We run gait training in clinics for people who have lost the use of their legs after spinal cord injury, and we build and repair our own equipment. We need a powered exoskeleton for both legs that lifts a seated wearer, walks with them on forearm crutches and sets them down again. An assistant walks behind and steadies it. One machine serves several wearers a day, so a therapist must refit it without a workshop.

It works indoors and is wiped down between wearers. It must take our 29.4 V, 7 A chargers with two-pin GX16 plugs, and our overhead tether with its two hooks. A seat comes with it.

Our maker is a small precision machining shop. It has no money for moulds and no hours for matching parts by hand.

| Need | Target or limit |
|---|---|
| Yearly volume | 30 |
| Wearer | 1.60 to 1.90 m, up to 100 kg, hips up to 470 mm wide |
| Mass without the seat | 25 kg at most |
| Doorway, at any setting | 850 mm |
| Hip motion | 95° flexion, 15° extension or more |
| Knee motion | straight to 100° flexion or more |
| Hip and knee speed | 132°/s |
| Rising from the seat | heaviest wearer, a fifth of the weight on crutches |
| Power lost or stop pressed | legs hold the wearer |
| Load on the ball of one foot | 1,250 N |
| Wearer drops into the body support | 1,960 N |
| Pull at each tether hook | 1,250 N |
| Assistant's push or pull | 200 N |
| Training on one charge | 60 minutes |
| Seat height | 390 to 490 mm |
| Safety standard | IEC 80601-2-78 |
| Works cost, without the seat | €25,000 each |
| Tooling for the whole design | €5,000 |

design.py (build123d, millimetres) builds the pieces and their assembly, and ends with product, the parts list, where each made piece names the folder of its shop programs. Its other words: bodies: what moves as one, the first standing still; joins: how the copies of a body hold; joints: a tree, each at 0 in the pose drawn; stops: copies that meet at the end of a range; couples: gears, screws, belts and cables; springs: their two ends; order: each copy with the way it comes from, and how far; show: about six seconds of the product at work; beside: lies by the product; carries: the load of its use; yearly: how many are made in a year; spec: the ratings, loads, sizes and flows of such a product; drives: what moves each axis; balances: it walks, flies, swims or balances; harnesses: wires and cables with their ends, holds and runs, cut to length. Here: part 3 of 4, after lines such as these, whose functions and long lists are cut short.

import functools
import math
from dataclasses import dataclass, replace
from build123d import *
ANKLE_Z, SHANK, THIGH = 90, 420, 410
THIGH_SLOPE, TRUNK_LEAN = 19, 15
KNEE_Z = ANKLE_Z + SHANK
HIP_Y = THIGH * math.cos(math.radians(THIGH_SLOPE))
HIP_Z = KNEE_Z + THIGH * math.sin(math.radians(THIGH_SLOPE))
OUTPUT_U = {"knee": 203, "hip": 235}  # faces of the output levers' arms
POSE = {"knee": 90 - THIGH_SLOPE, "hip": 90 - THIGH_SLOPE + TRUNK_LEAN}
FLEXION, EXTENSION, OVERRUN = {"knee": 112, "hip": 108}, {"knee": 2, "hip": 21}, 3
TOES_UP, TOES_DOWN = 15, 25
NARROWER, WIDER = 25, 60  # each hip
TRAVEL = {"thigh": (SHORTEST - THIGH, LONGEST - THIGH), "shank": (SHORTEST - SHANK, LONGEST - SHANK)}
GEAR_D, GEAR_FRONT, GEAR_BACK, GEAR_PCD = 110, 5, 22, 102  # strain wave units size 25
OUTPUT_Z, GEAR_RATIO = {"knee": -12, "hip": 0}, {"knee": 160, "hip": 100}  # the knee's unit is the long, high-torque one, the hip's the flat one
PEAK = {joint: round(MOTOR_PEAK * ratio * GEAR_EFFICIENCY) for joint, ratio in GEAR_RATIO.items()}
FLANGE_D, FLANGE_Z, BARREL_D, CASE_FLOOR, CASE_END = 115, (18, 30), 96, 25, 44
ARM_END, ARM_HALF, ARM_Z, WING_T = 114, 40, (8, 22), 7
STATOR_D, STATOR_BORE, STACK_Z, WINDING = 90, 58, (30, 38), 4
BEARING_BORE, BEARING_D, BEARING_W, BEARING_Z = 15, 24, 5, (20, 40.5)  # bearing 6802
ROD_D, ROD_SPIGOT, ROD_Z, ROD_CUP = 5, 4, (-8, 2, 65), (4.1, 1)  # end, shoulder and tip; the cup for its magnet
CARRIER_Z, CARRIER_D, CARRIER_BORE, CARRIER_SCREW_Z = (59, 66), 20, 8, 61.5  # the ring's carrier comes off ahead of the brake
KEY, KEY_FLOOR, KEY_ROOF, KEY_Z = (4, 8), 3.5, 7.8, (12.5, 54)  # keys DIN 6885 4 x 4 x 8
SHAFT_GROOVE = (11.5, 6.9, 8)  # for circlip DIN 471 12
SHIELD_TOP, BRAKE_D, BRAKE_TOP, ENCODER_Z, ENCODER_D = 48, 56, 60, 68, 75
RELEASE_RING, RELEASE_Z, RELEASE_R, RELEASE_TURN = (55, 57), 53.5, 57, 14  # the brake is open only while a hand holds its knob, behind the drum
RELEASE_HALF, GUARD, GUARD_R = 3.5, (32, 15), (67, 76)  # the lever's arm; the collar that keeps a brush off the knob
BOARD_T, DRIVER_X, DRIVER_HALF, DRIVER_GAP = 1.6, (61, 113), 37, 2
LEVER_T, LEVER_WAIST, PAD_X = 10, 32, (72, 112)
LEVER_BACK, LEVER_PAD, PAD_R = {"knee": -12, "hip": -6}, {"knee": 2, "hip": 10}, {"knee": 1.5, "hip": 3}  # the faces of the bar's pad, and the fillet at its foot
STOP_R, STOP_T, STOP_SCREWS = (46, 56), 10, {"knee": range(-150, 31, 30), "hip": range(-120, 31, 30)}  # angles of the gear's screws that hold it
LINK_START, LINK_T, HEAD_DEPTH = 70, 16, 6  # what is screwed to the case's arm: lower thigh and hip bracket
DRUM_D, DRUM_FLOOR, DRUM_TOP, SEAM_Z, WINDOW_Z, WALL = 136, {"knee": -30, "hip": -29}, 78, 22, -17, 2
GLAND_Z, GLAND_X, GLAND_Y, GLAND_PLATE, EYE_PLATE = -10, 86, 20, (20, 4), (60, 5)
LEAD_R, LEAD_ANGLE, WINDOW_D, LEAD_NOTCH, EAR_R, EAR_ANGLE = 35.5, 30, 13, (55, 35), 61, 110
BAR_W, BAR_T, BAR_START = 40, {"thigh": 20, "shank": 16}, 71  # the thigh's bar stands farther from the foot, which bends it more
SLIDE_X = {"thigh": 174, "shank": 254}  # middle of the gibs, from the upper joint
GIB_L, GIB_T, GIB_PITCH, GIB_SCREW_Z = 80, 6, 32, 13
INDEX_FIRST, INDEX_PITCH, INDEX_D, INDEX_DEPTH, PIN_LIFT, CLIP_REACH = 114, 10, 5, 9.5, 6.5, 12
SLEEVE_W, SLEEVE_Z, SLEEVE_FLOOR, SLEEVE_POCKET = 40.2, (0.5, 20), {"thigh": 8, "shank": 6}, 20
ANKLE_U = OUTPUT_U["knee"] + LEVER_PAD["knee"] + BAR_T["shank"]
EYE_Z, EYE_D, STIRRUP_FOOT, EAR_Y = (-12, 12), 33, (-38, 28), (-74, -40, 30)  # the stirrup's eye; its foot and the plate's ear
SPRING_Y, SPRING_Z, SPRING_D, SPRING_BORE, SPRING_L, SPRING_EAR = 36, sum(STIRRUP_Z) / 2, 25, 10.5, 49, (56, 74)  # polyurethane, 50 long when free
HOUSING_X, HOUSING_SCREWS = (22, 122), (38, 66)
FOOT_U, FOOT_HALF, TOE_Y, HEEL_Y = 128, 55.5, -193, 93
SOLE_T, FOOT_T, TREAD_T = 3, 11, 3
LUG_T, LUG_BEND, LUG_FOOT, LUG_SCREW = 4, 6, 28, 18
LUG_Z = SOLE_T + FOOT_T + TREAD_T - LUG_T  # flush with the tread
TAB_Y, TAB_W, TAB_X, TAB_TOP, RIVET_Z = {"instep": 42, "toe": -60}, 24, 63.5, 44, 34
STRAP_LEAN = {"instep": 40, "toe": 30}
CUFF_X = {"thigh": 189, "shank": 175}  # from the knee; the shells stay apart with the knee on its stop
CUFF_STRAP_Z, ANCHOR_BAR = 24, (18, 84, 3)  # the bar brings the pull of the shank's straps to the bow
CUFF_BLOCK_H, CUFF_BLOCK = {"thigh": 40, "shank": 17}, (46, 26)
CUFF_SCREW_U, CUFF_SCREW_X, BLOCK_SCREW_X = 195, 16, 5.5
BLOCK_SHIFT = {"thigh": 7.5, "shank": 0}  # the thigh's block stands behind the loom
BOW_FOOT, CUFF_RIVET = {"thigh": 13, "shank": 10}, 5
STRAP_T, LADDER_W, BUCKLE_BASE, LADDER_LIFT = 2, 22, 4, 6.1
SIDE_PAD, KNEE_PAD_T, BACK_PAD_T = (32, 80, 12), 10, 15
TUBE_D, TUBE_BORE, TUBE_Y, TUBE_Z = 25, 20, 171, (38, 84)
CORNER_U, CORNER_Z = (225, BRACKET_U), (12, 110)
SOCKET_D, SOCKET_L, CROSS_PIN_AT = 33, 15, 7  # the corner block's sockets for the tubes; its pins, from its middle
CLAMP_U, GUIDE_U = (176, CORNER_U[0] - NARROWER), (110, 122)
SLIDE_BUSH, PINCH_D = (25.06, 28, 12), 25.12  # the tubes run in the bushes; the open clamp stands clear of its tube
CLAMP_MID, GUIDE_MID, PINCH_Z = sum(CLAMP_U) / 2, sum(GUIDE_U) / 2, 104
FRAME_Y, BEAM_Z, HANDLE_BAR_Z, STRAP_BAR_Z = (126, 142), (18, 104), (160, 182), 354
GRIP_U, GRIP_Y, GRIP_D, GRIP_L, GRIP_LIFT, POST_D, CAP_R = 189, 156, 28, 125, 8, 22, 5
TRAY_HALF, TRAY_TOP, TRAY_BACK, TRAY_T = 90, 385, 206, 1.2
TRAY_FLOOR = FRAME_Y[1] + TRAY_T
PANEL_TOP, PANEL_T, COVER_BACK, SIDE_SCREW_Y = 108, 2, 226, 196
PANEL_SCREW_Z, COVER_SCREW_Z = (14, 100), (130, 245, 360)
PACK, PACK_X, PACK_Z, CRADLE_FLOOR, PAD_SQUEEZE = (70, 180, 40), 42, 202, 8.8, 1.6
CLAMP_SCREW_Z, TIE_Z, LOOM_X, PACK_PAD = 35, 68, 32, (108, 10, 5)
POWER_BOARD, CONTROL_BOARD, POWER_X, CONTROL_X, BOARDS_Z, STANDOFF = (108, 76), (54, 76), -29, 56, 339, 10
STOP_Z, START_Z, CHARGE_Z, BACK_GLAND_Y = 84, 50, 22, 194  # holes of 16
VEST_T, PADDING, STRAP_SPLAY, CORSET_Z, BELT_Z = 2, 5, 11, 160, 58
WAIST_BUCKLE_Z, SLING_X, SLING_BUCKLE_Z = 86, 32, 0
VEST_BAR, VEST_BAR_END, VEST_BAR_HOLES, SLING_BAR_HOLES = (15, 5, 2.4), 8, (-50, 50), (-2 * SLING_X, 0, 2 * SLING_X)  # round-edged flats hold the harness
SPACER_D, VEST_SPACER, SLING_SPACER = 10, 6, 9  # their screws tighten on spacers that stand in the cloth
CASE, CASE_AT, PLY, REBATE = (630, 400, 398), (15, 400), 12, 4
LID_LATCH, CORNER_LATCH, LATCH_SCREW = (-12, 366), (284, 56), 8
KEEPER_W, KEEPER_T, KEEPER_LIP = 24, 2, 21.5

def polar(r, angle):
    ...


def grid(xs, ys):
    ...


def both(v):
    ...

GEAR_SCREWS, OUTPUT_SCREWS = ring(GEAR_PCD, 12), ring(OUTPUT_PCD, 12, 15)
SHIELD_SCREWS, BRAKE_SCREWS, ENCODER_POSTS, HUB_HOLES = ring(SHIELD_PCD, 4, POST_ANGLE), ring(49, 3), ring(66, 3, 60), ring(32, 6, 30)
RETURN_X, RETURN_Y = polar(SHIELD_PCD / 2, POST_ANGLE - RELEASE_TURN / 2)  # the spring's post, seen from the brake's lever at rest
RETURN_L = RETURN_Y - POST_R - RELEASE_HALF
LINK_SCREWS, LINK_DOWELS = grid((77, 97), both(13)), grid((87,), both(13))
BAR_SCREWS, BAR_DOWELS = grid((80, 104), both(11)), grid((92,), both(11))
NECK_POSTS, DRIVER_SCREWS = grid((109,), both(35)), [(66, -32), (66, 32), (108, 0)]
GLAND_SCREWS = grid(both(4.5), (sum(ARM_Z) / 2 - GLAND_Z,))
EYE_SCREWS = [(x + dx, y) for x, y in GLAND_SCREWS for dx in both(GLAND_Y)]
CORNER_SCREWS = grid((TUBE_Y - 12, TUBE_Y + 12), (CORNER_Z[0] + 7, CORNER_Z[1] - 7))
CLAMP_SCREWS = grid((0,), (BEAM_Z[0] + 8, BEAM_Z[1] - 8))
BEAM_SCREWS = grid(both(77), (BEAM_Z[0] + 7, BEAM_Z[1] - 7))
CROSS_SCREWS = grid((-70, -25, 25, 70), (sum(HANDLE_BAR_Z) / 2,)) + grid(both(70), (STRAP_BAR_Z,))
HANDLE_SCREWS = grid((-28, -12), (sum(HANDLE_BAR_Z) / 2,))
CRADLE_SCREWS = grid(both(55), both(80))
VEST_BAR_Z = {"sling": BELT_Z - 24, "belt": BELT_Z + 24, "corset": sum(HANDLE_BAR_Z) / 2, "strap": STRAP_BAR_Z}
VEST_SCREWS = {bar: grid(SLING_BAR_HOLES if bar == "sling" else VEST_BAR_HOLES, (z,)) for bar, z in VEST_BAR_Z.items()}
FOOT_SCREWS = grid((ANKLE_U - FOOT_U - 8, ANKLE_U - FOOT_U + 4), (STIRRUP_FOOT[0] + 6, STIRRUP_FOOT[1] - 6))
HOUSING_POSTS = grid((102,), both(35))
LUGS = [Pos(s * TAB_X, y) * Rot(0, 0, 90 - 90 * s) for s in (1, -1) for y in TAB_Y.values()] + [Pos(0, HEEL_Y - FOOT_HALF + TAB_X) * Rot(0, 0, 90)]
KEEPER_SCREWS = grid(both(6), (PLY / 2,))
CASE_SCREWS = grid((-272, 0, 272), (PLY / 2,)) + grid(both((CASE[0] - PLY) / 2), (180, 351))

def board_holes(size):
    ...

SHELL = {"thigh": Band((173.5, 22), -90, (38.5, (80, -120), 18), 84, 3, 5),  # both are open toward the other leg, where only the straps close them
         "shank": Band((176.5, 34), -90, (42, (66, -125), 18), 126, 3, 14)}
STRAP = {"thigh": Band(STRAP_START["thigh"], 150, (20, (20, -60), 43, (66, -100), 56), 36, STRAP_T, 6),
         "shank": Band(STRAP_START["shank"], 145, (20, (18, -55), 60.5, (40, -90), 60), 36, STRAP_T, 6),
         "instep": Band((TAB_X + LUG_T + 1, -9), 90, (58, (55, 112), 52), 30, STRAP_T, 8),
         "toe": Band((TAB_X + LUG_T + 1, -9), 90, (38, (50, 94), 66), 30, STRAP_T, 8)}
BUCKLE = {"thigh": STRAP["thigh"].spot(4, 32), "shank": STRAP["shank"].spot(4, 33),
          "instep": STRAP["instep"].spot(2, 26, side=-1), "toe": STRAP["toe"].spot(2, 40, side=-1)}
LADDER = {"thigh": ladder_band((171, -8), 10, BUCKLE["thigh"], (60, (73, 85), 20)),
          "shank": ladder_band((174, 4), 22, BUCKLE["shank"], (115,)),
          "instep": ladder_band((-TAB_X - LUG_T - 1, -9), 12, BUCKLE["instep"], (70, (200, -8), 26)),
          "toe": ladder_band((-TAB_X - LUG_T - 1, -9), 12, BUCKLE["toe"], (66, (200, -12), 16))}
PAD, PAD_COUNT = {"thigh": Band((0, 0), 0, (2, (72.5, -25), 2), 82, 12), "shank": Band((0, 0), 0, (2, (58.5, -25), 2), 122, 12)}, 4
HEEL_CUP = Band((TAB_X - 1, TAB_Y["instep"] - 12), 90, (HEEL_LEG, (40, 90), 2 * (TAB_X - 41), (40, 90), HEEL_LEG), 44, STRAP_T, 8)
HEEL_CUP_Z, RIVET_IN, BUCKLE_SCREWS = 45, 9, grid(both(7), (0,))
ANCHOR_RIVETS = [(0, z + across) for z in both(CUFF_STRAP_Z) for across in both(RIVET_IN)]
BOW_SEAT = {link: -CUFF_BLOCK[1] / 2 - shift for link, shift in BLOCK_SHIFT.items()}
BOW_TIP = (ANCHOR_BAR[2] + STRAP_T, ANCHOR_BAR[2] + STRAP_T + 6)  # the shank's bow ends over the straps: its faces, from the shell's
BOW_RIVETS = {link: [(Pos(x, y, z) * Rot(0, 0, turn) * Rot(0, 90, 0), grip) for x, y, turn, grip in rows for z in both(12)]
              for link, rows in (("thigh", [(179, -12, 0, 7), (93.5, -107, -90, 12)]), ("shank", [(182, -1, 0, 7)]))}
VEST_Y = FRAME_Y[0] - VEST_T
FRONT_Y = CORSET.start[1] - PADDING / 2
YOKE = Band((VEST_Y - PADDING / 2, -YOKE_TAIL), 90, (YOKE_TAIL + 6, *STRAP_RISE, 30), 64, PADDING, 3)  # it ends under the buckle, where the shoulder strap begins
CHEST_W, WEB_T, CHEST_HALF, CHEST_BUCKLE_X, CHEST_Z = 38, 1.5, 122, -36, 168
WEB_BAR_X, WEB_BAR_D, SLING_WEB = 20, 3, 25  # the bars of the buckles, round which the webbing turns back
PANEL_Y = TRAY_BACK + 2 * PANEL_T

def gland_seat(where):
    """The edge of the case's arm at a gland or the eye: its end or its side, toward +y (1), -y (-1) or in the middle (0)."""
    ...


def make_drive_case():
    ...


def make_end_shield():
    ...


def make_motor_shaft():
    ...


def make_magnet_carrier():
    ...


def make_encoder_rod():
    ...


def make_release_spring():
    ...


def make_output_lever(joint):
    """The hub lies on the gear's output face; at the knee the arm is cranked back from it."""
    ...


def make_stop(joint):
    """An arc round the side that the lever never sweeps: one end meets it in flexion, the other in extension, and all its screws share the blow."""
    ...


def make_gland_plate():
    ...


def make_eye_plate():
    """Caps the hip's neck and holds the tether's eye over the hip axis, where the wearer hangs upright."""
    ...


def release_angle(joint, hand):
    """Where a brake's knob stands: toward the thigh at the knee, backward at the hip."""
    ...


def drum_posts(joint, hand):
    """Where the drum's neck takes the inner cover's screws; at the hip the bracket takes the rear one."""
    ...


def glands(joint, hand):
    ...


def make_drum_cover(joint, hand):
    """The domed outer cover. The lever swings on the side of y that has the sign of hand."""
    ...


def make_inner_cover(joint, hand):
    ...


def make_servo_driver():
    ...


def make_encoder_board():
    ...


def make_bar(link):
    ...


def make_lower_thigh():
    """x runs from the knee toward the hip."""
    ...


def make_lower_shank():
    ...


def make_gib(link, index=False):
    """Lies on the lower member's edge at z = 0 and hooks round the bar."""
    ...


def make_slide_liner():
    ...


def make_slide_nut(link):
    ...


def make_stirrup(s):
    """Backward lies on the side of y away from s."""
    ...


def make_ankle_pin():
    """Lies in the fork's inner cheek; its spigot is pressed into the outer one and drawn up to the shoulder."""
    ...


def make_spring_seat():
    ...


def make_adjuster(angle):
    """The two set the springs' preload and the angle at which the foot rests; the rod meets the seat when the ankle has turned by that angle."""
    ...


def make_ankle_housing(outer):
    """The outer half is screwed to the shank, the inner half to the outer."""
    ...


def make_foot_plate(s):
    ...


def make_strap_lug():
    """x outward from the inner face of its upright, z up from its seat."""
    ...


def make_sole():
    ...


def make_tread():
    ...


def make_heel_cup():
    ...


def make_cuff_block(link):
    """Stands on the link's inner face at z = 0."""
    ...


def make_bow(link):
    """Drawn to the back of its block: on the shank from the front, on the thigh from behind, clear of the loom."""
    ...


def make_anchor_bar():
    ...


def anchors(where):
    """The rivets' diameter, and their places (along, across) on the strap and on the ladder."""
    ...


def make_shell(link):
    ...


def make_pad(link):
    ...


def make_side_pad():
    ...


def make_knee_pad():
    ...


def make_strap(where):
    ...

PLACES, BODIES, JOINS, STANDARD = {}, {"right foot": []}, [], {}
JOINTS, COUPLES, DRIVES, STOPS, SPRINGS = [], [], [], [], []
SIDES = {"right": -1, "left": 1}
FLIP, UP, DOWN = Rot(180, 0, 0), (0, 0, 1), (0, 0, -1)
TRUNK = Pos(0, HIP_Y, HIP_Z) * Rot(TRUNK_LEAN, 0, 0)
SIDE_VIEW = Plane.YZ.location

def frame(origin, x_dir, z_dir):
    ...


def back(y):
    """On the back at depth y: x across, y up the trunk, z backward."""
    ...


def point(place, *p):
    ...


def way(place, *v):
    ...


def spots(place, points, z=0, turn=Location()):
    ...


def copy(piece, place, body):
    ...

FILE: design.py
class Bench:
    """Steps of assembly. A copy comes in along an axis of its own, +z unless another is named."""

    def __init__(self, body, name=None):
        self.body, self.name, self.steps = body, name, []

    def put(self, piece, place, come=UP, travel=40, join=None, body=None):
        places = place if isinstance(place, list) else [place]
        names = [copy(piece, at, body or self.body) for at in places]
        self.steps.append({"put": names, "from": way(places[0], *come), "travel": travel})
        JOINS.extend([name, *join] for name in names if join)
        return names if isinstance(place, list) else names[0]

    def unit(self, parts, place, come=UP, travel=40):
        names = [copy(piece, place, body) for piece, body in parts]
        self.steps.append({"put": names, "from": way(place, *come), "travel": travel})
        return names

    def screw(self, kind, m, length, place, body=None):
        """Cap screws are of class 12.9, the others 10.9; those that go into metal are set with threadlocker."""
        standard = {"Cap": "ISO4762", "Button": "ISO7380", "Countersunk": "ISO10642"}[kind]
        STANDARD[piece := f"{kind} screw M{m}x{length}"] = {"bought": f"{standard} M{m}x{length}", "finish": "blackened steel" if kind == "Countersunk" else "zinc steel"}
        return self.put(piece, place, travel=length + 45, body=body)

    def loop(self, piece, place, *sewn_to):
        """Webbing that is threaded round a buckle's bar and shuts it in."""
        self.steps.append({"put": [name := copy(piece, place * Rot(90, 0, 0), self.body)], "in_place": "threaded"})
        JOINS.extend([name, other, "sew"] for other in sewn_to)

    def fit(self, group, come, travel):
        self.steps += [{"group": group.name, "steps": group.steps}, {"put": ["@" + group.name], "from": come, "travel": travel}]


def leg_joint(side, name, kind, upper, lower, at, axis, **more):
    """The right foot is taken to stand still, so the right leg's joints carry the upper link on the lower one."""
    if side == "right":
        upper, lower, axis = lower, upper, [-v for v in axis]
    JOINTS.append({"name": f"{side} {name}", "type": kind, "on": upper, "moves": lower, "at": at, "axis": axis, **more})


DRIVE_PIECES = {"hip": {"stator": "Stator", "rotor": "Rotor", "gear": ("Gear housing", "Gear output", "Wave generator"), "lever": "Output lever"},
                "knee": {"stator": "Knee stator", "rotor": "Knee rotor", "gear": ("Knee gear housing", "Knee gear output", "Knee wave generator"), "lever": "Knee output lever"}}


class Drive(Bench):
    """Motor, strain wave gear, stop, lever, brake, encoders and driver in their case."""

    def __init__(self, side, joint, fixed, moving):
        super().__init__(fixed, f"{side} {joint} drive")
        s, rotor = SIDES[side], f"{side} {joint} rotor"
        centre, neck = ((0, KNEE_Z), polar(1, THIGH_SLOPE)) if joint == "knee" else ((HIP_Y, HIP_Z), polar(1, 90 + TRUNK_LEAN))
        self.side, self.joint, self.hand = side, joint, s if joint == "hip" else -s
        self.at = at = frame((s * OUTPUT_U[joint], *centre), (0, *neck), (s, 0, 0))
        self.out = out = at * Rot(0, 0, self.hand * (180 - POSE[joint]))
        names, face = DRIVE_PIECES[joint], OUTPUT_Z[joint]

        self.case = case = self.put("Drive case", at)
        self.put("Dowel", spots(at, LINK_DOWELS, ARM_Z[0]), join=(case, "press"))  # dowels are pressed into the bare piece, down onto the anvil
        self.stator = self.put(names["stator"], at, join=(case, "glue"))
        front = self.unit([("Bearing outer ring", fixed), ("Bearing inner ring", rotor)], at * Pos(0, 0, BEARING_Z[0]))
        shaft = self.put("Motor shaft", at, travel=60, body=rotor)
        magnets = self.put(names["rotor"], at, join=(shaft, "glue"), body=rotor)
        rear = self.unit([("Bearing outer ring", fixed), ("Bearing inner ring", rotor)], at * Pos(0, 0, BEARING_Z[1]))
        JOINS.extend([[front[0], case, "press"], [front[1], shaft, "press"], [rear[1], shaft, "press"]])
        self.put("Wave washer", at * Pos(0, 0, BEARING_Z[1] + BEARING_W))
        self.shield = self.put("End shield", at)
        post, *screws = spots(at * Rot(0, 0, release_angle(joint, self.hand)), SHIELD_SCREWS, SHIELD_TOP)
        self.screw("Cap", 3, 10, screws)
        self.put("Spring post", post * Rot(0, 0, RELEASE_TURN / 2))
        self.put("Lead bush", at * Pos(*polar(LEAD_R, -LEAD_ANGLE)), join=(self.shield, "snap"))

        self.put("Key", at * Pos(0, 0, KEY_Z[0]), (1, 0, 0), 6, body=rotor)
        self.put("Case O-ring", at * Pos(0, 0, GEAR_BACK + 0.575), DOWN)
        _, output, generator = self.unit(list(zip(names["gear"], (fixed, moving, rotor))), at, DOWN)
        PLACES[names["gear"][1]][-1] = out
        self.put("Shaft circlip", at * Pos(0, 0, SHAFT_GROOVE[2] - 1), DOWN, join=(shaft, "snap"), body=rotor)
        self.put(f"{joint.title()} stop", at * Rot(90 - 90 * self.hand, 0, 0), (0, 0, -self.hand))
        long = [polar(GEAR_PCD / 2, self.hand * angle) for angle in STOP_SCREWS[joint]]
        self.screw("Cap", 4, 35, spots(at, long, GEAR_FRONT - STOP_T, FLIP))
        self.screw("Cap", 4, 25, spots(at, [p for p in GEAR_SCREWS if min(math.dist(p, q) for q in long) > 1], GEAR_FRONT, FLIP))
        arm = Bench(moving, f"{side} {joint} lever")
        self.lever = arm.put(names["lever"], out)
        arm.put("Lever dowel", spots(out, BAR_DOWELS, LEVER_BACK[joint]), join=(self.lever, "press"))
        rod = arm.put("Encoder rod", out, join=(self.lever, "glue"))
        arm.put("Output magnet", out * Pos(0, 0, ROD_Z[2] - ROD_CUP[1]), join=(rod, "glue"))
        arm.put("Output O-ring", out * Pos(0, 0, face - 0.575), travel=90)
        self.fit(arm, way(at, *DOWN), 90)
        self.screw("Cap", 4, 16, spots(out, OUTPUT_SCREWS, face - LEVER_T, FLIP), moving)

        self.put("Key", at * Pos(0, 0, KEY_Z[1]), (1, 0, 0), 6, body=rotor)
        self.brake, *_ = self.unit([("Brake body", fixed), ("Brake disc", rotor), ("Brake lever", release := f"{side} {joint} release")], at)
        PLACES["Brake lever"][-1] = self.release = at * Rot(0, 0, release_angle(joint, self.hand) + RELEASE_TURN / 2)
        JOINTS.append({"name": release, "type": "hinge", "on": fixed, "moves": release, "at": point(at, 0, 0, sum(RELEASE_RING) / 2), "axis": way(at, *DOWN),
                       "range": [0, RELEASE_TURN]})
        hook = self.release * frame((RETURN_X, RELEASE_HALF, sum(RELEASE_RING) / 2), (1, 0, 0), (0, 1, 0))
        SPRINGS.append({"copy": self.put("Release spring", hook, (0, -1, 0)), "from": [release, point(hook)], "to": [fixed, point(hook, 0, 0, RETURN_L)]})
        self.screw("Button", 3, 16, spots(at, BRAKE_SCREWS, BRAKE_TOP))
        target = Bench(rotor, f"{side} {joint} magnet")
        target.put("Ring magnet", at, join=(target.put("Magnet carrier", at), "glue"))
        target.put("Set screw", at * Plane.XZ.location * Pos(0, CARRIER_SCREW_Z, CARRIER_D / 2), travel=15)
        self.fit(target, way(at, *UP), 20)
        self.put("Encoder post", spots(at, ENCODER_POSTS, SHIELD_TOP))
        self.encoder = self.put("Encoder board", at * Pos(0, 0, ENCODER_Z + BOARD_T) * FLIP, DOWN)
        self.screw("Button", 3, 6, spots(at, ENCODER_POSTS, ENCODER_Z + BOARD_T))

        under = ARM_Z[0] - DRIVER_GAP
        self.put("Thermal pad", at * Pos(80, -16, under), DOWN, join=(case, "glue"))  # it clings by its own tack
        self.put("Board spacer", spots(at, DRIVER_SCREWS, under), DOWN)
        self.driver = self.put("Servo driver", at * Pos(0, 0, under) * FLIP)
        self.screw("Button", 3, 10, spots(at, DRIVER_SCREWS, under - BOARD_T, FLIP))
        self.glands = []
        for where in glands(joint, self.hand):
            seat = at * gland_seat(where).location
            self.put("Gland plate", seat)
            self.screw("Button", 4, 12, spots(seat, GLAND_SCREWS, GLAND_PLATE[1]))
            self.glands.append(self.put("Cable gland", seat * Pos(0, 0, GLAND_PLATE[1])))
        if joint == "hip":
            self.put("Eye plate", seat := at * gland_seat(("end", 0)).location)
            self.screw("Button", 4, 12, spots(seat, EYE_SCREWS, EYE_PLATE[1]))
            self.put("Eye bolt", seat * Pos(0, 0, EYE_PLATE[1]) * Rot(0, 0, 90))

        name, axis = f"{side} {joint}", [1 if joint == "knee" else -1, 0, 0]  # flexion is positive
        leg_joint(side, joint, "hinge", fixed, moving, point(at), axis, range=[-EXTENSION[joint] - POSE[joint], FLEXION[joint] - POSE[joint]])
        JOINTS.append({"name": rotor, "type": "hinge", "on": fixed, "moves": rotor, "at": point(at, 0, 0, STACK_Z[0]), "axis": axis})
        COUPLES.append({"follows": rotor, "drive": name, "ratio": -GEAR_RATIO[joint], "between": [generator, output], "unit": True})
        DRIVES.append({"joint": name, "by": [self.stator, magnets], "rated": 54, "peak": PEAK[joint], "speed": 132, "brake": True})  # rated: at 8.5 A in either motor


def close_slide(bench, side, link, at, front, bar, upper, lower):
    """Gibs, index plunger and cam lever. at: on the bar's face, x toward the upper joint; front: the side of y that looks forward."""
    clips, pin = [], f"{side} {link} pin"
    for y in (front, -front):
        gib = at * frame((0, y * SLEEVE_W / 2, 0), (-y, 0, 0), (0, y, 0))
        bench.put(f"{link.title()} gib" if y == front else f"{link.title()} index gib", gib, body=lower)
        screws = spots(gib, grid((-GIB_PITCH * y, 0, GIB_PITCH * y), (GIB_SCREW_Z,)), GIB_T)
        if link == "thigh" and y == front:
            clips = bench.put("Cable clip", screws[::2], body=lower)
            screws[::2] = [place * Pos(0, 0, 1.5) for place in screws[::2]]
        bench.screw("Cap", 6, 16, screws, lower)
    seat = gib * Pos(0, -BAR_T[link] / 2, GIB_T)
    case, plunger = bench.unit([("Plunger body", lower), ("Plunger pin", pin)], seat)
    nut = bench.put(f"{link.title()} slide nut", at * Pos(0, 0, -BAR_T[link]), DOWN, body=lower)
    bench.put("Cam lever", at * Pos(0, 0, SLEEVE_FLOOR[link]), body=lower)
    JOINTS.append({"name": pin, "type": "slide", "on": lower, "moves": pin, "at": point(seat), "axis": way(seat, *UP), "range": [0, PIN_LIFT], "holds_by": [case, plunger]})
    leg_joint(side, f"{link} length", "slide", upper, lower, point(at), way(at, -1, 0, 0), range=list(TRAVEL[link]),
              after={**ON_ONE_LEG, pin: PIN_LIFT}, holds_by=[plunger, bar])
    STOPS.extend({"joint": f"{side} {link} length", "at": end, "between": [nut, bar]} for end in TRAVEL[link])
    return clips


def stance(right_hip, right_knee, right_ankle, left_hip, left_knee, left_ankle):
    """Joint values for flexions counted from upright standing."""
    return {"right hip": right_hip - POSE["hip"], "right knee": right_knee - POSE["knee"], "right ankle": right_ankle,
            "left hip": left_hip - POSE["hip"], "left knee": left_knee - POSE["knee"], "left ankle": left_ankle}


ON_ONE_LEG = {name: value for name, value in stance(0, 0, 0, POSE["hip"], POSE["knee"], 0).items() if value}

def closure(bench, where, at, grip, sides=(1, 1)):
    """A strap with its ratchet buckle, and the ladder strap that runs through it."""
    strap, (d, *rivets) = Bench(bench.body, f"{where} strap {len(PLACES.get('Ratchet buckle', [])) + 1}"), anchors(where)
    band = strap.put(f"{where.title()} strap", at)
    strap.put("Ratchet buckle", at * BUCKLE[where])
    strap.screw("Button", 4, 6, spots(at * BUCKLE[where], BUCKLE_SCREWS, -STRAP_T, FLIP))
    strap.put(f"{where.title()} strap pad", at * STRAP[where].stations()[-2], (0, -sides[0], 0), 20, (band, "glue" if where in SHELL else "sew"))
    bench.fit(strap, way(at, 0, 0, 1) if where in CUFF_X else way(at, 0, 1, 0), 12)
    bench.steps.append({"put": [copy(f"{where.title()} ladder", at, bench.body)], "in_place": "threaded"})
    for band, places, side in zip((STRAP[where], LADDER[where]), rivets, sides):
        if band is not STRAP["shank"]:  # that one is riveted together with the bow
            bench.put(f"Rivet {d}x{grip}", [at * band.spot(0, *place, side) for place in places], travel=15)


def cuff(bench, side, link, mount, body):
    s, x = SIDES[side], CUFF_X[link]
    along = Vector(0, *polar(1, THIGH_SLOPE)) if link == "thigh" else Vector(0, 0, 1)
    at = frame(Vector(0, 0, KNEE_Z) + along * (x if link == "thigh" else -x), (s, 0, 0), -s * along)
    bench.put(f"{link.title()} cuff block", mount, body=body)
    bench.screw("Cap", 6, 20, spots(mount, grid(both(BLOCK_SCREW_X), (0,)), 11), body)
    group, band, pad = Bench(body, f"{side} {link} cuff"), SHELL[link], PAD[link]
    shell = group.put(f"{link.title()} shell", at)
    if link == "shank":
        group.put("Anchor bar", wing := at * band.spot(2, RIVET_IN))
    for z in both(CUFF_STRAP_Z):
        closure(group, link, at * Pos(0, 0, z), band.thick + STRAP_T)
    group.put(f"{link.title()} bow", at, (0, -1, 0), 100)
    for spot, length in BOW_RIVETS[link]:
        group.put(f"Rivet {CUFF_RIVET}x{length}", at * spot, travel=15)
    if link == "shank":
        for places, lift in zip((ANCHOR_RIVETS[::3], ANCHOR_RIVETS[1:3]), BOW_TIP):
            group.put(f"Rivet {CUFF_RIVET}x{band.thick + lift}", spots(wing, places, lift), travel=15)
    for k in range(PAD_COUNT):
        here = band.stations()[1] * band.advance(band.steps[1], (k + 0.5) / PAD_COUNT - pad.steps[1][1] / band.steps[1][1] / 2)
        group.put(f"{link.title()} pad", at * here * Pos(-pad.steps[0], -(band.thick + pad.thick) / 2), travel=130, join=(shell, "glue"))
    group.put("Side pad", at * band.spot(0, band.steps[0] / 2, 0, -1), travel=20, join=(shell, "glue"))  # all pads sit on hook-and-loop tape
    bench.fit(group, way(at, -1, 0, 0), 28)
    kind, length, y, turn = ("Button", 30, -BOW_FOOT[link], 90) if link == "thigh" else ("Cap", 35, CUFF_BLOCK[1], -90)
    bench.screw(kind, 6, length, [at * Pos(CUFF_SCREW_U, BOW_SEAT[link] + y, z) * Rot(turn, 0, 0) for z in both(CUFF_SCREW_X)], body)


def ankle(side):
    """The lower shank with its springs, housing and foot."""
    s, shank, foot = SIDES[side], f"{side} shank", f"{side} foot"
    at, sole = frame((s * ANKLE_U, 0, ANKLE_Z), UP, (s, 0, 0)), Pos(s * FOOT_U, 0, 0)
    group, yoke, shoe = Bench(shank, f"{side} ankle"), Bench(foot, f"{side} stirrup"), Bench(foot, f"{side} foot plate")
    member = group.put("Lower shank", at)
    group.put("Slide liner", at * Pos(SHANK - SLIDE_X["shank"], 0, 0), DOWN)
    lines = [at * frame((0, y, SPRING_Z), (0, 1, 0), (1, 0, 0)) for y in both(s * SPRING_Y)]
    rods = [group.put(piece, line * Pos(0, 0, SPRING_L) * FLIP) for piece, line in zip(("Rear adjuster", "Front adjuster"), lines)]
    group.put("Lock nut", [line * Pos(0, 0, SPRING_EAR[1]) for line in lines])
    for line, piece in zip(lines, ("Rear ankle spring", "Front ankle spring")):
        SPRINGS.append({"copy": group.put(piece, line, DOWN, 60), "from": [foot, point(line)], "to": [shank, point(line, 0, 0, SPRING_L)]})
    stirrup = yoke.put("Stirrup" if s < 0 else "Stirrup left", at)
    yoke.put("Ankle bush", at * Pos(0, 0, EYE_Z[1]), join=(stirrup, "press"))
    yoke.put("Ankle bush", at * Pos(0, 0, EYE_Z[0]) * FLIP, join=(stirrup, "press"))
    seats = yoke.put("Spring seat", lines, join=(stirrup, "glue"))
    group.fit(yoke, way(at, -1, 0, 0), 60)
    group.put("Ankle pin", at, DOWN, 50, (member, "press"))
    group.put("Ankle washer", at * Pos(0, 0, SLEEVE_Z[1]))
    group.screw("Cap", 8, 12, at * Pos(0, 0, SLEEVE_Z[1] + 2))
    housing = Bench(shank, f"{side} ankle housing")
    half = housing.put("Ankle housing", at)
    housing.put("Insert M3", spots(at, HOUSING_POSTS, 0, FLIP), join=(half, "press"))  # set with heat
    group.fit(housing, way(at, *UP), 50)
    group.screw("Button", 4, 16, spots(at, grid(HOUSING_SCREWS, (0,)), SLEEVE_Z[1] + 6))
    group.put("Ankle inner cover", at, DOWN)
    group.screw("Cap", 3, 10, spots(at, HOUSING_POSTS, -5, FLIP))

    plate = shoe.put(f"Foot plate {side}", sole * Pos(0, 0, SOLE_T))
    shoe.put("Tread", sole * Pos(0, 0, SOLE_T + FOOT_T + TREAD_T * (s < 0)) * Rot(0, 90 - 90 * s, 0), (0, 0, s), join=(plate, "glue"))
    shoe.put("Strap lug", lugs := [sole * lug * Pos(0, 0, LUG_Z) for lug in LUGS])
    shoe.screw("Countersunk", 5, 12, [lug * Pos(-LUG_SCREW, 0, LUG_T) for lug in lugs])
    shoe.put("Heel cup", cup := sole * Pos(0, 0, HEEL_CUP_Z))
    shoe.put(f"Rivet 4x{LUG_T + STRAP_T}", cup * HEEL_CUP.spot(2, HEEL_CUP.steps[2] / 2, RIVET_Z - HEEL_CUP_Z), travel=15)
    for where, grip in (("instep", LUG_T + 2 * STRAP_T), ("toe", LUG_T + STRAP_T)):
        closure(shoe, where, sole * Pos(0, TAB_Y[where], RIVET_Z) * Rot(STRAP_LEAN[where], 0, 0) * frame((0, 0, 0), (s, 0, 0), (0, -s, 0)), grip, (-1, 1))
    group.fit(shoe, DOWN, 3)
    group.screw("Countersunk", 5, 20, spots(sole, [(s * x, y) for x, y in FOOT_SCREWS], SOLE_T, FLIP), foot)
    group.put("Sole", sole * Pos(0, 0, SOLE_T * (s < 0)) * Rot(0, 90 - 90 * s, 0), (0, 0, -s), 20, (plate, "glue"), foot)
    leg_joint(side, "ankle", "hinge", shank, foot, point(at), [-1, 0, 0], range=[-TOES_DOWN, TOES_UP], after=ON_ONE_LEG)
    STOPS.extend({"joint": f"{side} ankle", "at": end, "between": [seat, rod]} for end, seat, rod in zip((-TOES_DOWN, TOES_UP), seats, rods))
    return group


def leg(bench, side):
    s = SIDES[side]
    pelvis, upper_thigh, thigh, upper_shank, shank = (f"{side} {link}" for link in ("pelvis", "upper thigh", "thigh", "upper shank", "shank"))

    guide_at, clamp_at = (TRUNK * Pos(s * u, TUBE_Y, 0) * SIDE_VIEW for u in (GUIDE_MID, CLAMP_MID))
    inner, outer = Bench("back", f"{side} guide"), Bench("back", f"{side} clamp")
    guide, clamp = inner.put("Guide block", guide_at), outer.put("Clamp block", clamp_at)
    inner.put("Slide bush", spots(guide_at, grid((0,), TUBE_Z), -SLIDE_BUSH[2] / 2), join=(guide, "press"))
    for turn in (Location(), FLIP):
        outer.put("Slide bush", clamp_at * Pos(0, TUBE_Z[0]) * turn, join=(clamp, "press"))
    for group, u in ((inner, GUIDE_MID), (outer, CLAMP_MID)):  # their screws are tightened with the tubes in place
        bench.fit(group, way(TRUNK, 0, 1, 0), 40)
        bench.screw("Countersunk", 6, 25, spots(back(FRAME_Y[0]) * Pos(-s * u, 0), CLAMP_SCREWS, 0, FLIP))
    hip = Drive(side, "hip", pelvis, upper_thigh)
    hip.put(f"Hip bracket {side}", hip.at)
    hip.screw("Cap", 6, 20, spots(hip.at, LINK_SCREWS, heads := ARM_Z[1] + LINK_T - HEAD_DEPTH))
    corner_at = TRUNK * frame((s * sum(CORNER_U) / 2, TUBE_Y, 0), (0, s, 0), (s, 0, 0))
    corner = hip.put("Corner block", corner_at, DOWN)
    axes = spots(corner_at, grid((0,), TUBE_Z), -sum(CORNER_U) / 2)
    tubes = hip.put("Slide tube", axes, DOWN, 50, (corner, "glue"))
    hip.put("Cross pin", [corner_at * frame((-18, z, CROSS_PIN_AT), (0, 1, 0), (1, 0, 0)) for z in TUBE_Z], (0, 0, s), join=(corner, "press"))
    hip.screw("Cap", 6, 20, spots(hip.at, [(z, -hip.hand * y) for y, z in CORNER_SCREWS], heads))
    bench.fit(hip, [s, 0, 0], 110)
    circlip = bench.put("Tube circlip", axes[0] * Pos(0, 0, GUIDE_U[0] - WIDER - 1.2), DOWN, 10, (tubes[0], "snap"), pelvis)
    bench.put("Cam lever", clamp_at * frame((10, PINCH_Z, 0), (0, -1, 0), (1, 0, 0)))
    leg_joint(side, "width", "slide", "back", pelvis, point(clamp_at, 0, TUBE_Z[1], 0), [s, 0, 0], range=[-NARROWER, WIDER], holds_by=[clamp, tubes[1]])
    STOPS.extend({"joint": f"{side} width", "at": end, "between": pair} for end, pair in ((-NARROWER, [corner, clamp]), (WIDER, [circlip, guide])))

    bar = bench.put("Thigh bar", hip.out * Pos(0, 0, LEVER_PAD["hip"]), body=upper_thigh)
    bench.screw("Button", 6, 35, spots(hip.out, BAR_SCREWS, LEVER_PAD["hip"] + BAR_T["thigh"]), upper_thigh)
    knee = Drive(side, "knee", thigh, upper_shank)
    member = knee.at * Pos(0, 0, ARM_Z[1] + SLEEVE_Z[1]) * FLIP
    knee.put("Lower thigh", member, DOWN)
    knee.screw("Cap", 6, 20, spots(knee.at, LINK_SCREWS, ARM_Z[1] + LINK_T - HEAD_DEPTH))
    slide = member * Pos(THIGH - SLIDE_X["thigh"], 0, 0)
    knee.put("Slide liner", slide, DOWN)
    bench.fit(knee, [-s, 0, 0], 40)
    knee.clips = close_slide(bench, side, "thigh", slide, knee.hand, bar, upper_thigh, thigh)

    bar = bench.put("Shank bar", knee.out * Pos(0, 0, LEVER_PAD["knee"]), body=upper_shank)
    bench.screw("Button", 6, 30, spots(knee.out, BAR_SCREWS, LEVER_PAD["knee"] + BAR_T["shank"]), upper_shank)
    bench.fit(ankle(side), DOWN, 220)
    close_slide(bench, side, "shank", frame((s * ANKLE_U, 0, KNEE_Z - SLIDE_X["shank"]), UP, (s, 0, 0)), s, bar, upper_shank, shank)
    return hip, knee


def cover(bench, drive):
    at, title = drive.at, f"{drive.joint.title()} %s {drive.side}"
    ears = [polar(EAR_R, 180), polar(EAR_R, -drive.hand * EAR_ANGLE)]
    dome = Bench(drive.body, f"{drive.side} {drive.joint} drum")
    shell = dome.put(title % "drum", at)
    dome.put("Insert M3", spots(at, drum_posts(drive.joint, drive.hand), ARM_Z[1], FLIP) + spots(at, ears, FLANGE_Z[1], FLIP), join=(shell, "press"))  # set with heat
    bench.fit(dome, way(at, *UP), 70)
    bench.put("Release knob", drive.release * Pos(RELEASE_R, 0, RELEASE_Z) * SIDE_VIEW, travel=30, body=f"{drive.side} {drive.joint} release")
    bench.screw("Cap", 3, 16, spots(at, ears[:1], FLANGE_Z[0], FLIP), drive.body)
    inner = bench.put(title % "inner cover", at, DOWN, 60, body=drive.body)
    bench.screw("Cap", 3, 25, spots(at, NECK_POSTS, ARM_Z[0] - 5, FLIP), drive.body)
    bench.screw("Cap", 3, 20, spots(at, ears[1:], FLANGE_Z[0] - 4, FLIP), drive.body)
    if drive.joint == "knee":
        bench.put("Knee pad", at * Rot(0, 0, -drive.hand * EAR_ANGLE) * Pos(0, 0, DRUM_FLOOR["knee"]) * FLIP, join=(inner, "glue"), body=drive.body)


def side_seats(heights, out):
    """Places on the two flanks of the back tray, looking outward."""
    return [[TRUNK * frame((s * (TRAY_HALF + out), SIDE_SCREW_Y, z), UP, (s, 0, 0)) for z in heights] for s in (1, -1)]


def back_unit(bench):
    face, floor = back(FRAME_Y[1]), back(TRAY_FLOOR)
    tray = bench.put("Back tray", face)
    for seats in side_seats(PANEL_SCREW_Z + COVER_SCREW_Z, -TRAY_T):
        bench.put("Clinch nut", [seat * FLIP for seat in seats], join=(tray, "press"))
    for board, x, size in (("Power board", POWER_X, POWER_BOARD), ("Control board", CONTROL_X, CONTROL_BOARD)):
        at = face * Pos(x, BOARDS_Z)
        bench.put("Standoff", spots(at, board_holes(size)), DOWN, join=(tray, "press"))
    bench.put("Back frame", back(FRAME_Y[0]), DOWN)
    bench.screw("Button", 6, 10, spots(floor, BEAM_SCREWS))
    bench.screw("Button", 5, 10, spots(floor, CROSS_SCREWS))
    for s in SIDES.values():
        foot = TRUNK * Pos(s * GRIP_U, GRIP_Y, HANDLE_BAR_Z[1])
        bench.put("Handle block", TRUNK * Pos(s * GRIP_U, 0, sum(HANDLE_BAR_Z) / 2) * Rot(0, 90 - 90 * s, 0), (0, 1, 0))
        bench.screw("Countersunk", 6, 25, spots(back(FRAME_Y[0]), [(-s * (GRIP_U + x), z) for x, z in HANDLE_SCREWS], 0, FLIP))
        post = bench.put("Handle post", foot)
        bench.screw("Button", 8, 35, foot * Pos(0, 0, HANDLE_BAR_Z[0] - HANDLE_BAR_Z[1]) * FLIP)
        bench.put("Grip", foot * Pos(0, 0, GRIP_LIFT), travel=140, join=(post, "glue"))
        bench.put("Handle cap", foot * Pos(0, 0, GRIP_LIFT + GRIP_L), join=(post, "glue"))
    for board, x, size in (("Power board", POWER_X, POWER_BOARD), ("Control board", CONTROL_X, CONTROL_BOARD)):
        at = face * Pos(x, BOARDS_Z, STANDOFF)
        bench.put(board, at, travel=70)
        bench.screw("Button", 3, 6, spots(at, board_holes(size), BOARD_T))
    mouths = spots(TRUNK, grid(both(LOOM_X), (BACK_GLAND_Y,)))
    bench.glands = bench.put("Cable gland", [mouth * FLIP for mouth in mouths])
    bench.put("Gland nut", [mouth * Pos(0, 0, TRAY_T) for mouth in mouths], travel=15)

    bay, lid = floor * Pos(0, PACK_Z), CRADLE_FLOOR + PACK[2] + PACK_PAD[2] - PAD_SQUEEZE
    holder = Bench("back", "battery cradle")
    cradle = holder.put("Battery cradle", bay)
    holder.put("Insert M4", spots(bay, CRADLE_SCREWS, 0, FLIP), join=(cradle, "press"))  # set with heat
    holder.put("Insert M4", spots(bay, grid((0,), both(CLAMP_SCREW_Z)), lid), join=(cradle, "press"))
    bench.fit(holder, way(bay, *UP), 70)
    bench.screw("Button", 4, 8, spots(bay, CRADLE_SCREWS, -TRAY_T, FLIP))
    bench.put("Battery pack", spots(bay, grid(both(PACK_X), (0,)), CRADLE_FLOOR), travel=70)
    pads = bench.put("Pack pad", spots(bay, grid((0,), both(TIE_Z - 9)), lid - PACK_PAD[2]))
    clamp = bench.put("Battery clamp", bay * Pos(0, 0, lid))
    JOINS.extend([pad, clamp, "glue"] for pad in pads)
    bench.screw("Button", 4, 8, spots(bay, grid((0,), both(CLAMP_SCREW_Z)), lid + 2))


def close_back(bench):
    panel = Bench("back", "button panel")
    panel.put("Button panel", TRUNK * Pos(0, 0, PANEL_TOP / 2))
    for piece, z in (("Stop button", STOP_Z), ("Power button", START_Z), ("Charge socket", CHARGE_Z)):
        panel.put(piece, back(PANEL_Y) * Pos(0, z))
        panel.put("Panel nut", back(PANEL_Y - PANEL_T) * Pos(0, z) * FLIP)
    bench.fit(panel, way(TRUNK, 0, 1, 0), 50)
    for seats in side_seats(PANEL_SCREW_Z, PANEL_T):
        bench.screw("Button", 4, 8, seats)
    bench.put("Back cover", back(FRAME_Y[1]))
    for seats in side_seats(COVER_SCREW_Z, 2.3):
        bench.screw("Button", 4, 8, seats)


def harness(bench):
    group, ahead = Bench("back", "harness"), (-1, 0, 0)
    panel = group.put("Vest panel", back(VEST_Y))
    belt = group.put("Hip belt", TRUNK * Pos(0, 0, BELT_Z), (0, -1, 0), join=(panel, "sew"))
    corset = group.put("Corset", TRUNK * Pos(0, 0, CORSET_Z), (0, -1, 0), join=(panel, "sew"))
    chest = TRUNK * frame((CHEST_BUCKLE_X, FRONT_Y - PADDING, CHEST_Z), (1, 0, 0), (0, -1, 0))
    waist, straps = TRUNK * frame((0, FRONT_Y, WAIST_BUCKLE_Z), (1, 0, 0), (0, -1, 0)), {}
    for side, s in SIDES.items():
        at = TRUNK * Pos(s * VEST_SCREWS["strap"][1][0], 0, STRAP_BAR_Z) * Rot(0, -s * STRAP_SPLAY, 0) * SIDE_VIEW
        yoke = group.put("Shoulder yoke", at, (0, 1, 0), 120)
        straps[side] = group.put("Shoulder strap", at, ahead, join=(corset, "sew"))
        seat = at * YOKE.spot(4, YOKE.steps[4], side=-1)
        group.put("Shoulder buckle " + ("bright" if s > 0 else "black"), seat)
        sling = group.put("Sling strap", TRUNK * Pos(s * SLING_X, 0, 0) * SIDE_VIEW, (0, -1, 0), 120, (belt, "sew"))
        group.put("Sling buckle", lap := TRUNK * frame((s * SLING_X, FRONT_Y, SLING_BUCKLE_Z), UP, (0, -1, 0)))
        for piece, buckle, turn, sewn_to in (("Shoulder webbing", seat, 0, straps[side]), ("Yoke loop", seat, 180, yoke),
                                             ("Buckle loop", lap, 0, belt), ("Strap end" if s < 0 else "Tucked strap end", lap, 180, sling)):
            group.loop(piece, buckle * Rot(0, 0, turn) * Pos(WEB_BAR_X, 0), sewn_to)
    group.put("Side buckle", [chest, waist])
    for side, s in SIDES.items():
        end = Rot(0, 0, 90 - 90 * s) * Pos(WEB_BAR_X, 0)
        group.loop(f"Chest strap {side}", chest * end, straps[side])
        group.loop("Belt tab", waist * end, belt)
    heads = []
    for bar, screws in VEST_SCREWS.items():
        kind, spacer, come, travel = ("Sling", SLING_SPACER, (1, 0, 0), 60) if bar == "sling" else ("Vest", VEST_SPACER, UP, 15)
        seat = back(FRAME_Y[0] - spacer)
        group.put(f"{kind} bar", seat * Pos(0, VEST_BAR_Z[bar]) * FLIP, come, travel)
        group.put(f"{kind} spacer", spots(seat, screws), travel=15)
        heads += spots(seat, screws, -VEST_BAR[1], FLIP)
    bench.fit(group, way(TRUNK, *UP), 600)
    bench.screw("Button", 5, 20, heads)
    bench.put("Back pad", back(VEST_Y - PADDING - BACK_PAD_T), DOWN, 30, (corset, "glue"))


def seat_case(bench):
    at, group = Pos(*CASE_AT), Bench("right foot", "seat case")
    floor = group.put("Case floor", at)
    for s in (1, -1):
        group.put("Case side", at * frame((s * (CASE[0] / 2 - PLY), 0, 0), (0, s, 0), (s, 0, 0)), join=(floor, "glue"))
    walls = [at * frame((0, s * (CASE[1] / 2 - PLY + REBATE), 0), (-s, 0, 0), (0, s, 0)) for s in (1, -1)]
    for piece, wall in zip(("Case back", "Case front"), walls):
        group.put(piece, wall, join=(floor, "glue"))
        group.put("Case screw", spots(wall, CASE_SCREWS, PLY - REBATE))
    latches, corner = [wall * Pos(*LID_LATCH, PLY - REBATE) for wall in walls], walls[1] * Pos(*CORNER_LATCH, PLY - REBATE)
    rim, seat = at * Pos(0, 0, CASE[2]), Bench(group.body, "case lid")
    lid = seat.put("Case lid", rim)
    JOINS.extend([lid, wall, "rests"] for wall in ("Case front-1", "Case back-1", "Case side-1", "Case side-2"))
    seat.put("Cushion", rim, join=(lid, "glue"))
    seat.put("Cushion cover", rim, travel=60, join=(lid, "glue"))  # stapled as well
    seat.put("Latch keeper", latches, (0, -1, 0))
    seat.put("Latch screw", [latch * Pos(x, CASE[2] - LID_LATCH[1] - KEEPER_T, -y) * Rot(90, 0, 0) for latch in latches for x, y in KEEPER_SCREWS])
    group.fit(seat, list(UP), 30)
    for latch in latches:
        group.steps.append({"put": [copy("Lid latch", latch, group.body)], "path": [way(latch, 0, 3.5, 0), way(latch, 0, 0, 30)]})
    group.put("Corner latch", corner)
    for latch in (*latches, corner):
        group.put("Latch screw", spots(latch, grid(both(LATCH_SCREW), (0,)), 3))
    bench.fit(group, [0, 1, 0], 500)
    return [name for step in group.steps + seat.steps for name in step.get("put", []) if name.startswith(("Case", "Cushion"))]


MAIN = Bench("back")
back_unit(MAIN)
LEGS = {side: leg(MAIN, side) for side in SIDES}
LEGS_DONE = MAIN.steps[-1]["put"][0]
for leg_side, (hip_drive, knee_drive) in LEGS.items():
    cover(MAIN, hip_drive)
    cover(MAIN, knee_drive)
    cuff(MAIN, leg_side, "thigh", knee_drive.at * Pos(CUFF_X["thigh"], knee_drive.hand * BLOCK_SHIFT["thigh"], ARM_Z[1]) * FLIP, f"{leg_side} thigh")
    cuff(MAIN, leg_side, "shank", knee_drive.out * Pos(CUFF_X["shank"], 0, LEVER_PAD["knee"]) * FLIP, f"{leg_side} upper shank")
close_back(MAIN)
harness(MAIN)
SEAT_CASE = seat_case(MAIN)


# ---------------------------------------------------------------- wiring
# Rails
#   +BAT    two built-in packs side by side, 21 to 29.4 V, 15 A fuse each; only ever charged together, at 7 A through the socket, a 10 A fuse and a diode
#   +LOGIC  +BAT through a 3 A fuse and the power button; feeds the stop circuit and the 5 V converter (1 A) for the control board
#   +LEG    one for each leg: +BAT through a 35 A contactor and, in series, a 50 A solid-state switch, which closes last, softly, and opens first; nothing bypasses
#           them, and the control board reads the rail back to prove each at every start
#   +HIP, +KNEE  one for each drive: +LEG through a 10 A fuse, its own pair of AWG16 and XT30 plugs (15 A, 30 A peak)
#   +SAFE   one for each leg, 1 A fuse: +LOGIC through the stop button and the control board's enable; the only supply of the brakes and the gate drivers
# Loads and inputs
#   motors    8.5 A; 18.6 A peak at the hips, 29.7 A at the knees: the bridge of the driver in the same drum, by three leads AWG18 and an MR30 plug (30 A peak)
#   brakes    0.3 A, all four drives: the driver's brake output, from +SAFE; they close when the driver lets go or +SAFE is cut, whatever the motors return
#   encoders  rotor and joint on one board: the driver's SPI bus, by seven wires
#   drivers   one loom a leg from the power board, with the two supply pairs, +SAFE, and CAN as a twisted pair from end to end
#   packs     each thermistor by two wires to the power board, and on to the control board
#   stop      two normally closed contacts: one drops the contactors, the other the solid-state switches, and each cuts +SAFE; the control board stays on
BUS_VOLTS = 25.55
ENCODER_LINK = "+3V3 GND SCK MOSI MISO CS_JOINT CS_ROTOR"
BOARD_LINK = "+5V GND DRIVES_ON LEGS_ON BUS_SENSE STOP_SENSE CHARGE_SENSE LEG3_SENSE LEG4_SENSE WARM1 WARM2 CANH CANL"
COLOURS = "red black yellow green blue white orange violet".split()
FREE = {"motor": 149, "encoder": 115, "brake": 122, "pack": 36, "thermistor": 26, "link": 55, "right hip supply": 100, "right knee supply": 88, "right bus": 95,
        "left hip supply": 72, "left knee supply": 68, "left bus": 72, "over packs": 137, "down the back": 140, "width loop": 398, "hip in": 62, "past the hip": 110,
        "hip CAN": 55, "hip loop": 400, "along gib": 65, "to knee": 88, "knee in": 60, "knee CAN": 58,
        "J5": 78, "J6": 86, "J7": 105, "to panel": 57, "Stop button": 28, "Power button": 60, "Charge socket": 90}  # free lengths
HARNESSES, FACE, TIE_HEIGHT = [], back(FRAME_Y[1]), TRAY_T + CRADLE_FLOOR + PACK[2] + PACK_PAD[2] - PAD_SQUEEZE + 5.5


def route(place, *points):
    return [point(place, *p) for p in points]


def socket(board, ref, **more):
    return {"board": board, "ref": ref, **more}


def leads(unit, place, at, out, row, pitch):
    return {"on": unit, "by": "lead", "at": point(place, *at), "out": way(place, *out), "row": way(place, *row), "pitch": pitch}


def straight_through(nets, amps):
    return [[net, f"a.{k + 1}", f"b.{k + 1}", f"AWG28 {COLOURS[k % len(COLOURS)]}", amps if k < 2 else 0.01] for k, net in enumerate(nets.split())]


def lead(name, after, a, via, b, wires):
    HARNESSES.append({"name": name, "after": after, "ends": {"a": a, "b": b}, "runs": [["a", *via, "b"]], "wires": wires})


def grip(name, *at, along=UP):
    piece, number = name.rsplit("-", 1)
    place = PLACES[piece][int(number) - 1]
    return {"by": name, "at": point(place, *at), "along": way(place, *along)}


def ties(x):
    return {name: {"tie": "Battery clamp-1", "at": point(FACE, x, PACK_Z + z, TIE_HEIGHT), "along": way(FACE, 0, -1, 0)} for name, z in (("upper", TIE_Z), ("lower", -TIE_Z))}


def wire_drive(drive):
    at, name, after, (x, y) = drive.at, drive.name.replace("drive", "%s").capitalize(), drive.glands[-1], LEAD_NOTCH
    lead(name % "motor", after, leads(drive.stator, at, (*polar(LEAD_R, -LEAD_ANGLE), STACK_Z[1] + WINDING), UP, (*polar(1, 90 - LEAD_ANGLE), 0), 2.5),
         [FREE["motor"], *route(at, (*polar(46, -LEAD_ANGLE), 58), (*polar(59, -LEAD_ANGLE), 42), (x, -y, 20), (x + 2, 2 - y, -8), (68, -17, -21))],
         socket(drive.driver, "J3", by="MR30", fitted_in_place=True), [[net, f"a.{k + 1}", f"b.{k + 1}", f"AWG18 silicone {COLOURS[k]}", 8.5] for k, net in enumerate("UVW")])
    lead(name % "encoders", after, socket(drive.encoder, "J1"),
         [FREE["encoder"], *route(at, (*polar(56, LEAD_ANGLE), 52), (x + 2, y - 3, 20), (x + 2, y - 4, -4), (62, 25, -12))],
         socket(drive.driver, "J6"), straight_through(ENCODER_LINK, 0.03))
    lead(name % "brake", after, leads(drive.brake, at, (*polar(BRAKE_D / 2, 38), 52), (*polar(1, 38), 0), UP, 1.2),
         [FREE["brake"], *route(at, (*polar(57, 37), 47), (x - 2, y + 2, 20), (x, y + 2, -2), (67, 35, -12))], socket(drive.driver, "J7"),
         [["+SAFE", "a.1", "b.1", "AWG26 red", 0.3], ["BRAKE", "a.2", "b.2", "AWG26 black", 0.3]])


def wire_leg(side, hip, knee):
    """One loom a leg. It is made and tested on the bench with its glands and their plates threaded on before the plugs; it lifts out whole, as the plates
    unscrew from the cases and the tray's gland sits in an open slot."""
    s, h, k = SIDES[side], hip.hand, knee.hand
    n, can = 3 if s > 0 else 4, {1: "J4", -1: "J5"}
    plugs = {"hip_feed": ("Power board-1", f"J{n}"), "knee_feed": ("Power board-1", f"J{n + 8}"), "bus": ("Power board-1", f"J{n + 6}"),
             "hip_supply": (hip.driver, "J1"), "hip_bus_in": (hip.driver, can[-h]), "hip_bus_out": (hip.driver, can[h]),
             "knee_supply": (knee.driver, "J1"), "knee_bus": (knee.driver, can[-k])}
    ends = {key: socket(*plug, fitted_in_place=True, keyed="like sockets are wired and fused alike, and may be swapped") for key, plug in plugs.items()}
    far, near = sorted((grip(clip, 0, CLIP_REACH, 4.5, along=(1, 0, 0)) for clip in knee.clips), key=lambda hold: -hold["at"][1])
    holds = {**ties(-s * LOOM_X), "tray": grip(MAIN.glands[s > 0], 0, 0, 7), "hip_in": grip(hip.glands[1], 0, 0, 7), "hip_out": grip(hip.glands[0], 0, 0, 7),
             "far": far, "near": near, "knee": grip(knee.glands[0], 0, 0, 7)}
    coil = [(x, h * y, GLAND_Z + s * z) for x, y, z in ((88, 125, 25), (66, 122, 82), (36, 84, 76), (24, 88, 14))]  # both loops lie toward +x
    runs = [["hip_feed", FREE[f"{side} hip supply"], "upper"], ["knee_feed", FREE[f"{side} knee supply"], "upper"], ["bus", FREE[f"{side} bus"], "upper"],
            {"via": ["upper", FREE["over packs"], "lower", FREE["down the back"], "tray", FREE["width loop"],
                     *route(TRUNK, (s * 46, 192, -44), (s * 95, 184, -44), (s * 175, 156, -12), (s * 226, 116, 20), (s * 233, 98, 68)), "hip_in"], "cover": "braid"},
            ["hip_in", FREE["hip in"], *route(hip.at, (95, -h * 11, -22)), "hip_supply"],
            ["hip_in", FREE["hip CAN"], *route(hip.at, (99, -h * 20, -12)), "hip_bus_in"],
            ["hip_in", FREE["past the hip"], *route(hip.at, (89, 0, -11)), "hip_out"],
            ["hip_out", FREE["hip CAN"], *route(hip.at, (99, h * 20, -12)), "hip_bus_out"],
            {"via": ["hip_out", FREE["hip loop"], *route(hip.at, *coil), "far", FREE["along gib"], "near", FREE["to knee"], "knee"], "cover": "braid"},
            ["knee", FREE["knee in"], *route(knee.at, (97, -k * 19, -14), (95, -k * 9, -23)), "knee_supply"],
            ["knee", FREE["knee CAN"], *route(knee.at, (96, -k * 20, -12), (96, -k * 14, -19), (105, -k * 12, -17)), "knee_bus"]]
    wires = [[net, f"{joint}_feed.{pin}", f"{joint}_supply.{pin}", f"AWG16 {kind} {colour}", 8.5] for joint, kind in (("hip", "PTFE"), ("knee", "silicone"))
             for net, pin, colour in ((f"+{joint.upper()}{n}>+24V", 2, "red"), ("GND", 1, "black"))]
    hops = (("bus", "hip_bus_in", f"+SAFE{n}>+SAFE", 0.7), ("hip_bus_out", "knee_bus", "+SAFE", 0.35))
    wires += [[net, f"{a}.3", f"{b}.3", "AWG26 flex orange", amps] for a, b, net, amps in hops]
    pairs = [{"kind": "2x0.14 twisted pair robot cable", "d": 2, "from": a, "to": b, "cores": [["CANH", "1", "1", "yellow", 0.05], ["CANL", "2", "2", "green", 0.05]]} for a, b, *_ in hops]
    HARNESSES.append({"name": f"{side.title()} leg loom", "after": LEGS_DONE, "ends": ends, "holds": holds, "runs": runs, "wires": wires, "cables": pairs})


def wire_back():
    for n, x, sensor_x in ((1, -68, -60), (2, 18, 13)):  # the packs are plugged in last
        lead(f"Thermistor {n}", "Battery clamp-1", leads(f"Battery pack-{n}", FACE, (sensor_x, PACK_Z + PACK[1] / 2, 30), (0, 1, 0), (1, 0, 0), 1.2), [FREE["thermistor"]],
             socket("Power board-1", f"J{n + 12}"), straight_through(f"WARM{n} GND", 0.01))
        lead(f"Pack {n}", "@button panel", leads(f"Battery pack-{n}", FACE, (x, PACK_Z + PACK[1] / 2, 44), (0, 1, 0), (1, 0, 0), 3), [FREE["pack"]],
             socket("Power board-1", f"J{n}"), [["GND", "a.1", "b.1", "AWG16 silicone black", 12], [f"+PACK{n}", "a.2", "b.2", "AWG16 silicone red", 12]])
    lead("Board link", "Battery clamp-1", socket("Power board-1", "J8"), [FREE["link"]], socket("Control board-1", "J1"), straight_through(BOARD_LINK, 0.4))
    ends, runs, wires = {}, [{"via": ["upper", FREE["over packs"], "lower", FREE["to panel"], *route(FACE, (12, 110, 54)), "fork"], "cover": "braid"}], []
    for piece, z, depth, ref, nets, size, amps in (("Stop button", STOP_Z, 22, "J7", "+LOGIC +COIL ENABLE ENABLE_LOW", "AWG24", 1.5),
                                                   ("Power button", START_Z, 22, "J6", "+KEY +LOGIC", "AWG24", 1.8),
                                                   ("Charge socket", CHARGE_Z, 16, "J5", "+CHARGE GND", "AWG18 silicone", 7)):
        key = piece.split()[0].lower()
        ends.update({ref: socket("Power board-1", ref), key: leads(f"{piece}-1", back(PANEL_Y), (0, z, -depth), DOWN, (1, 0, 0), 2.5)})
        runs += [[ref, FREE[ref], "upper"], ["fork", FREE[piece], key]]
        wires += [[net, f"{ref}.{k + 1}", f"{key}.{k + 1}", f"{size} {COLOURS[k]}", amps] for k, net in enumerate(nets.split())]
    fork = {"at": point(FACE, 17, 96, 36), "along": way(FACE, 0, -0.5, -0.866)}
    HARNESSES.append({"name": "Panel", "after": "@button panel", "ends": ends, "holds": {**ties(0), "fork": fork}, "runs": runs, "wires": wires})


wire_back()
for leg_side, leg_drives in LEGS.items():
    wire_leg(leg_side, *leg_drives)
    for leg_drive in leg_drives:
        wire_drive(leg_drive)


def copies(name, piece):
    return [place * piece for place in PLACES[name]]


if __name__ == "__main__":
    assembly = Compound(children=[
        *copies("Drive case", make_drive_case()),  # Drive case
        *copies("End shield", make_end_shield()),  # End shield
        *copies("Motor shaft", make_motor_shaft()),  # Motor shaft
        *copies("Magnet carrier", make_magnet_carrier()),  # Magnet carrier
        *copies("Release spring", make_release_spring()),  # Release spring
        *copies("Encoder rod", make_encoder_rod()),  # Encoder rod
        *copies("Output lever", make_output_lever("hip")),  # Output lever
        *copies("Knee output lever", make_output_lever("knee")),  # Knee output lever
        *copies("Knee stop", make_stop("knee")),  # Knee stop
        *copies("Hip stop", make_stop("hip")),  # Hip stop
        *copies("Gland plate", make_gland_plate()),  # Gland plate
        *copies("Eye plate", make_eye_plate()),  # Eye plate
        *copies("Servo driver", make_servo_driver()),  # Servo driver
        *copies("Encoder board", make_encoder_board()),  # Encoder board
        *copies("Knee drum right", make_drum_cover("knee", 1)),  # Knee drum right
        *copies("Knee drum left", make_drum_cover("knee", -1)),  # Knee drum left
        *copies("Knee inner cover right", make_inner_cover("knee", 1)),  # Knee inner cover right
        *copies("Knee inner cover left", make_inner_cover("knee", -1)),  # Knee inner cover left
        *copies("Hip drum right", make_drum_cover("hip", -1)),  # Hip drum right
        *copies("Hip drum left", make_drum_cover("hip", 1)),  # Hip drum left
        *copies("Hip inner cover right", make_inner_cover("hip", -1)),  # Hip inner cover right

        *copies("Hip inner cover left", make_inner_cover("hip", 1)),  # Hip inner cover left
        *copies("Thigh bar", make_bar("thigh")),  # Thigh bar
        *copies("Shank bar", make_bar("shank")),  # Shank bar
        *copies("Lower thigh", make_lower_thigh()),  # Lower thigh
        *copies("Lower shank", make_lower_shank()),  # Lower shank
        *copies("Thigh gib", make_gib("thigh")),  # Thigh gib
        *copies("Thigh index gib", make_gib("thigh", True)),  # Thigh index gib
        *copies("Shank gib", make_gib("shank")),  # Shank gib
        *copies("Shank index gib", make_gib("shank", True)),  # Shank index gib
        *copies("Slide liner", make_slide_liner()),  # Slide liner
        *copies("Thigh slide nut", make_slide_nut("thigh")),  # Thigh slide nut
        *copies("Shank slide nut", make_slide_nut("shank")),  # Shank slide nut
        *copies("Stirrup", make_stirrup(-1)),  # Stirrup
        *copies("Stirrup left", make_stirrup(1)),  # Stirrup left
        *copies("Ankle pin", make_ankle_pin()),  # Ankle pin
        *copies("Spring seat", make_spring_seat()),  # Spring seat
        *copies("Front adjuster", make_adjuster(TOES_UP)),  # Front adjuster
        *copies("Rear adjuster", make_adjuster(TOES_DOWN)),  # Rear adjuster
        *copies("Ankle housing", make_ankle_housing(True)),  # Ankle housing
        *copies("Ankle inner cover", make_ankle_housing(False)),  # Ankle inner cover
        *copies("Foot plate right", make_foot_plate(-1)),  # Foot plate right
        *copies("Foot plate left", make_foot_plate(1)),  # Foot plate left
        *copies("Strap lug", make_strap_lug()),  # Strap lug
        *copies("Sole", make_sole()),  # Sole
        *copies("Tread", make_tread()),  # Tread
        *copies("Heel cup", make_heel_cup()),  # Heel cup
        *copies("Thigh cuff block", make_cuff_block("thigh")),  # Thigh cuff block
        *copies("Thigh bow", make_bow("thigh")),  # Thigh bow
        *copies("Thigh shell", make_shell("thigh")),  # Thigh shell
        *copies("Thigh pad", make_pad("thigh")),  # Thigh pad
        *copies("Shank cuff block", make_cuff_block("shank")),  # Shank cuff block
        *copies("Shank bow", make_bow("shank")),  # Shank bow
        *copies("Anchor bar", make_anchor_bar()),  # Anchor bar
        *copies("Shank shell", make_shell("shank")),  # Shank shell
        *copies("Shank pad", make_pad("shank")),  # Shank pad
        *copies("Side pad", make_side_pad()),  # Side pad
        *copies("Knee pad", make_knee_pad()),  # Knee pad
        *copies("Thigh strap", make_strap("thigh")),  # Thigh strap
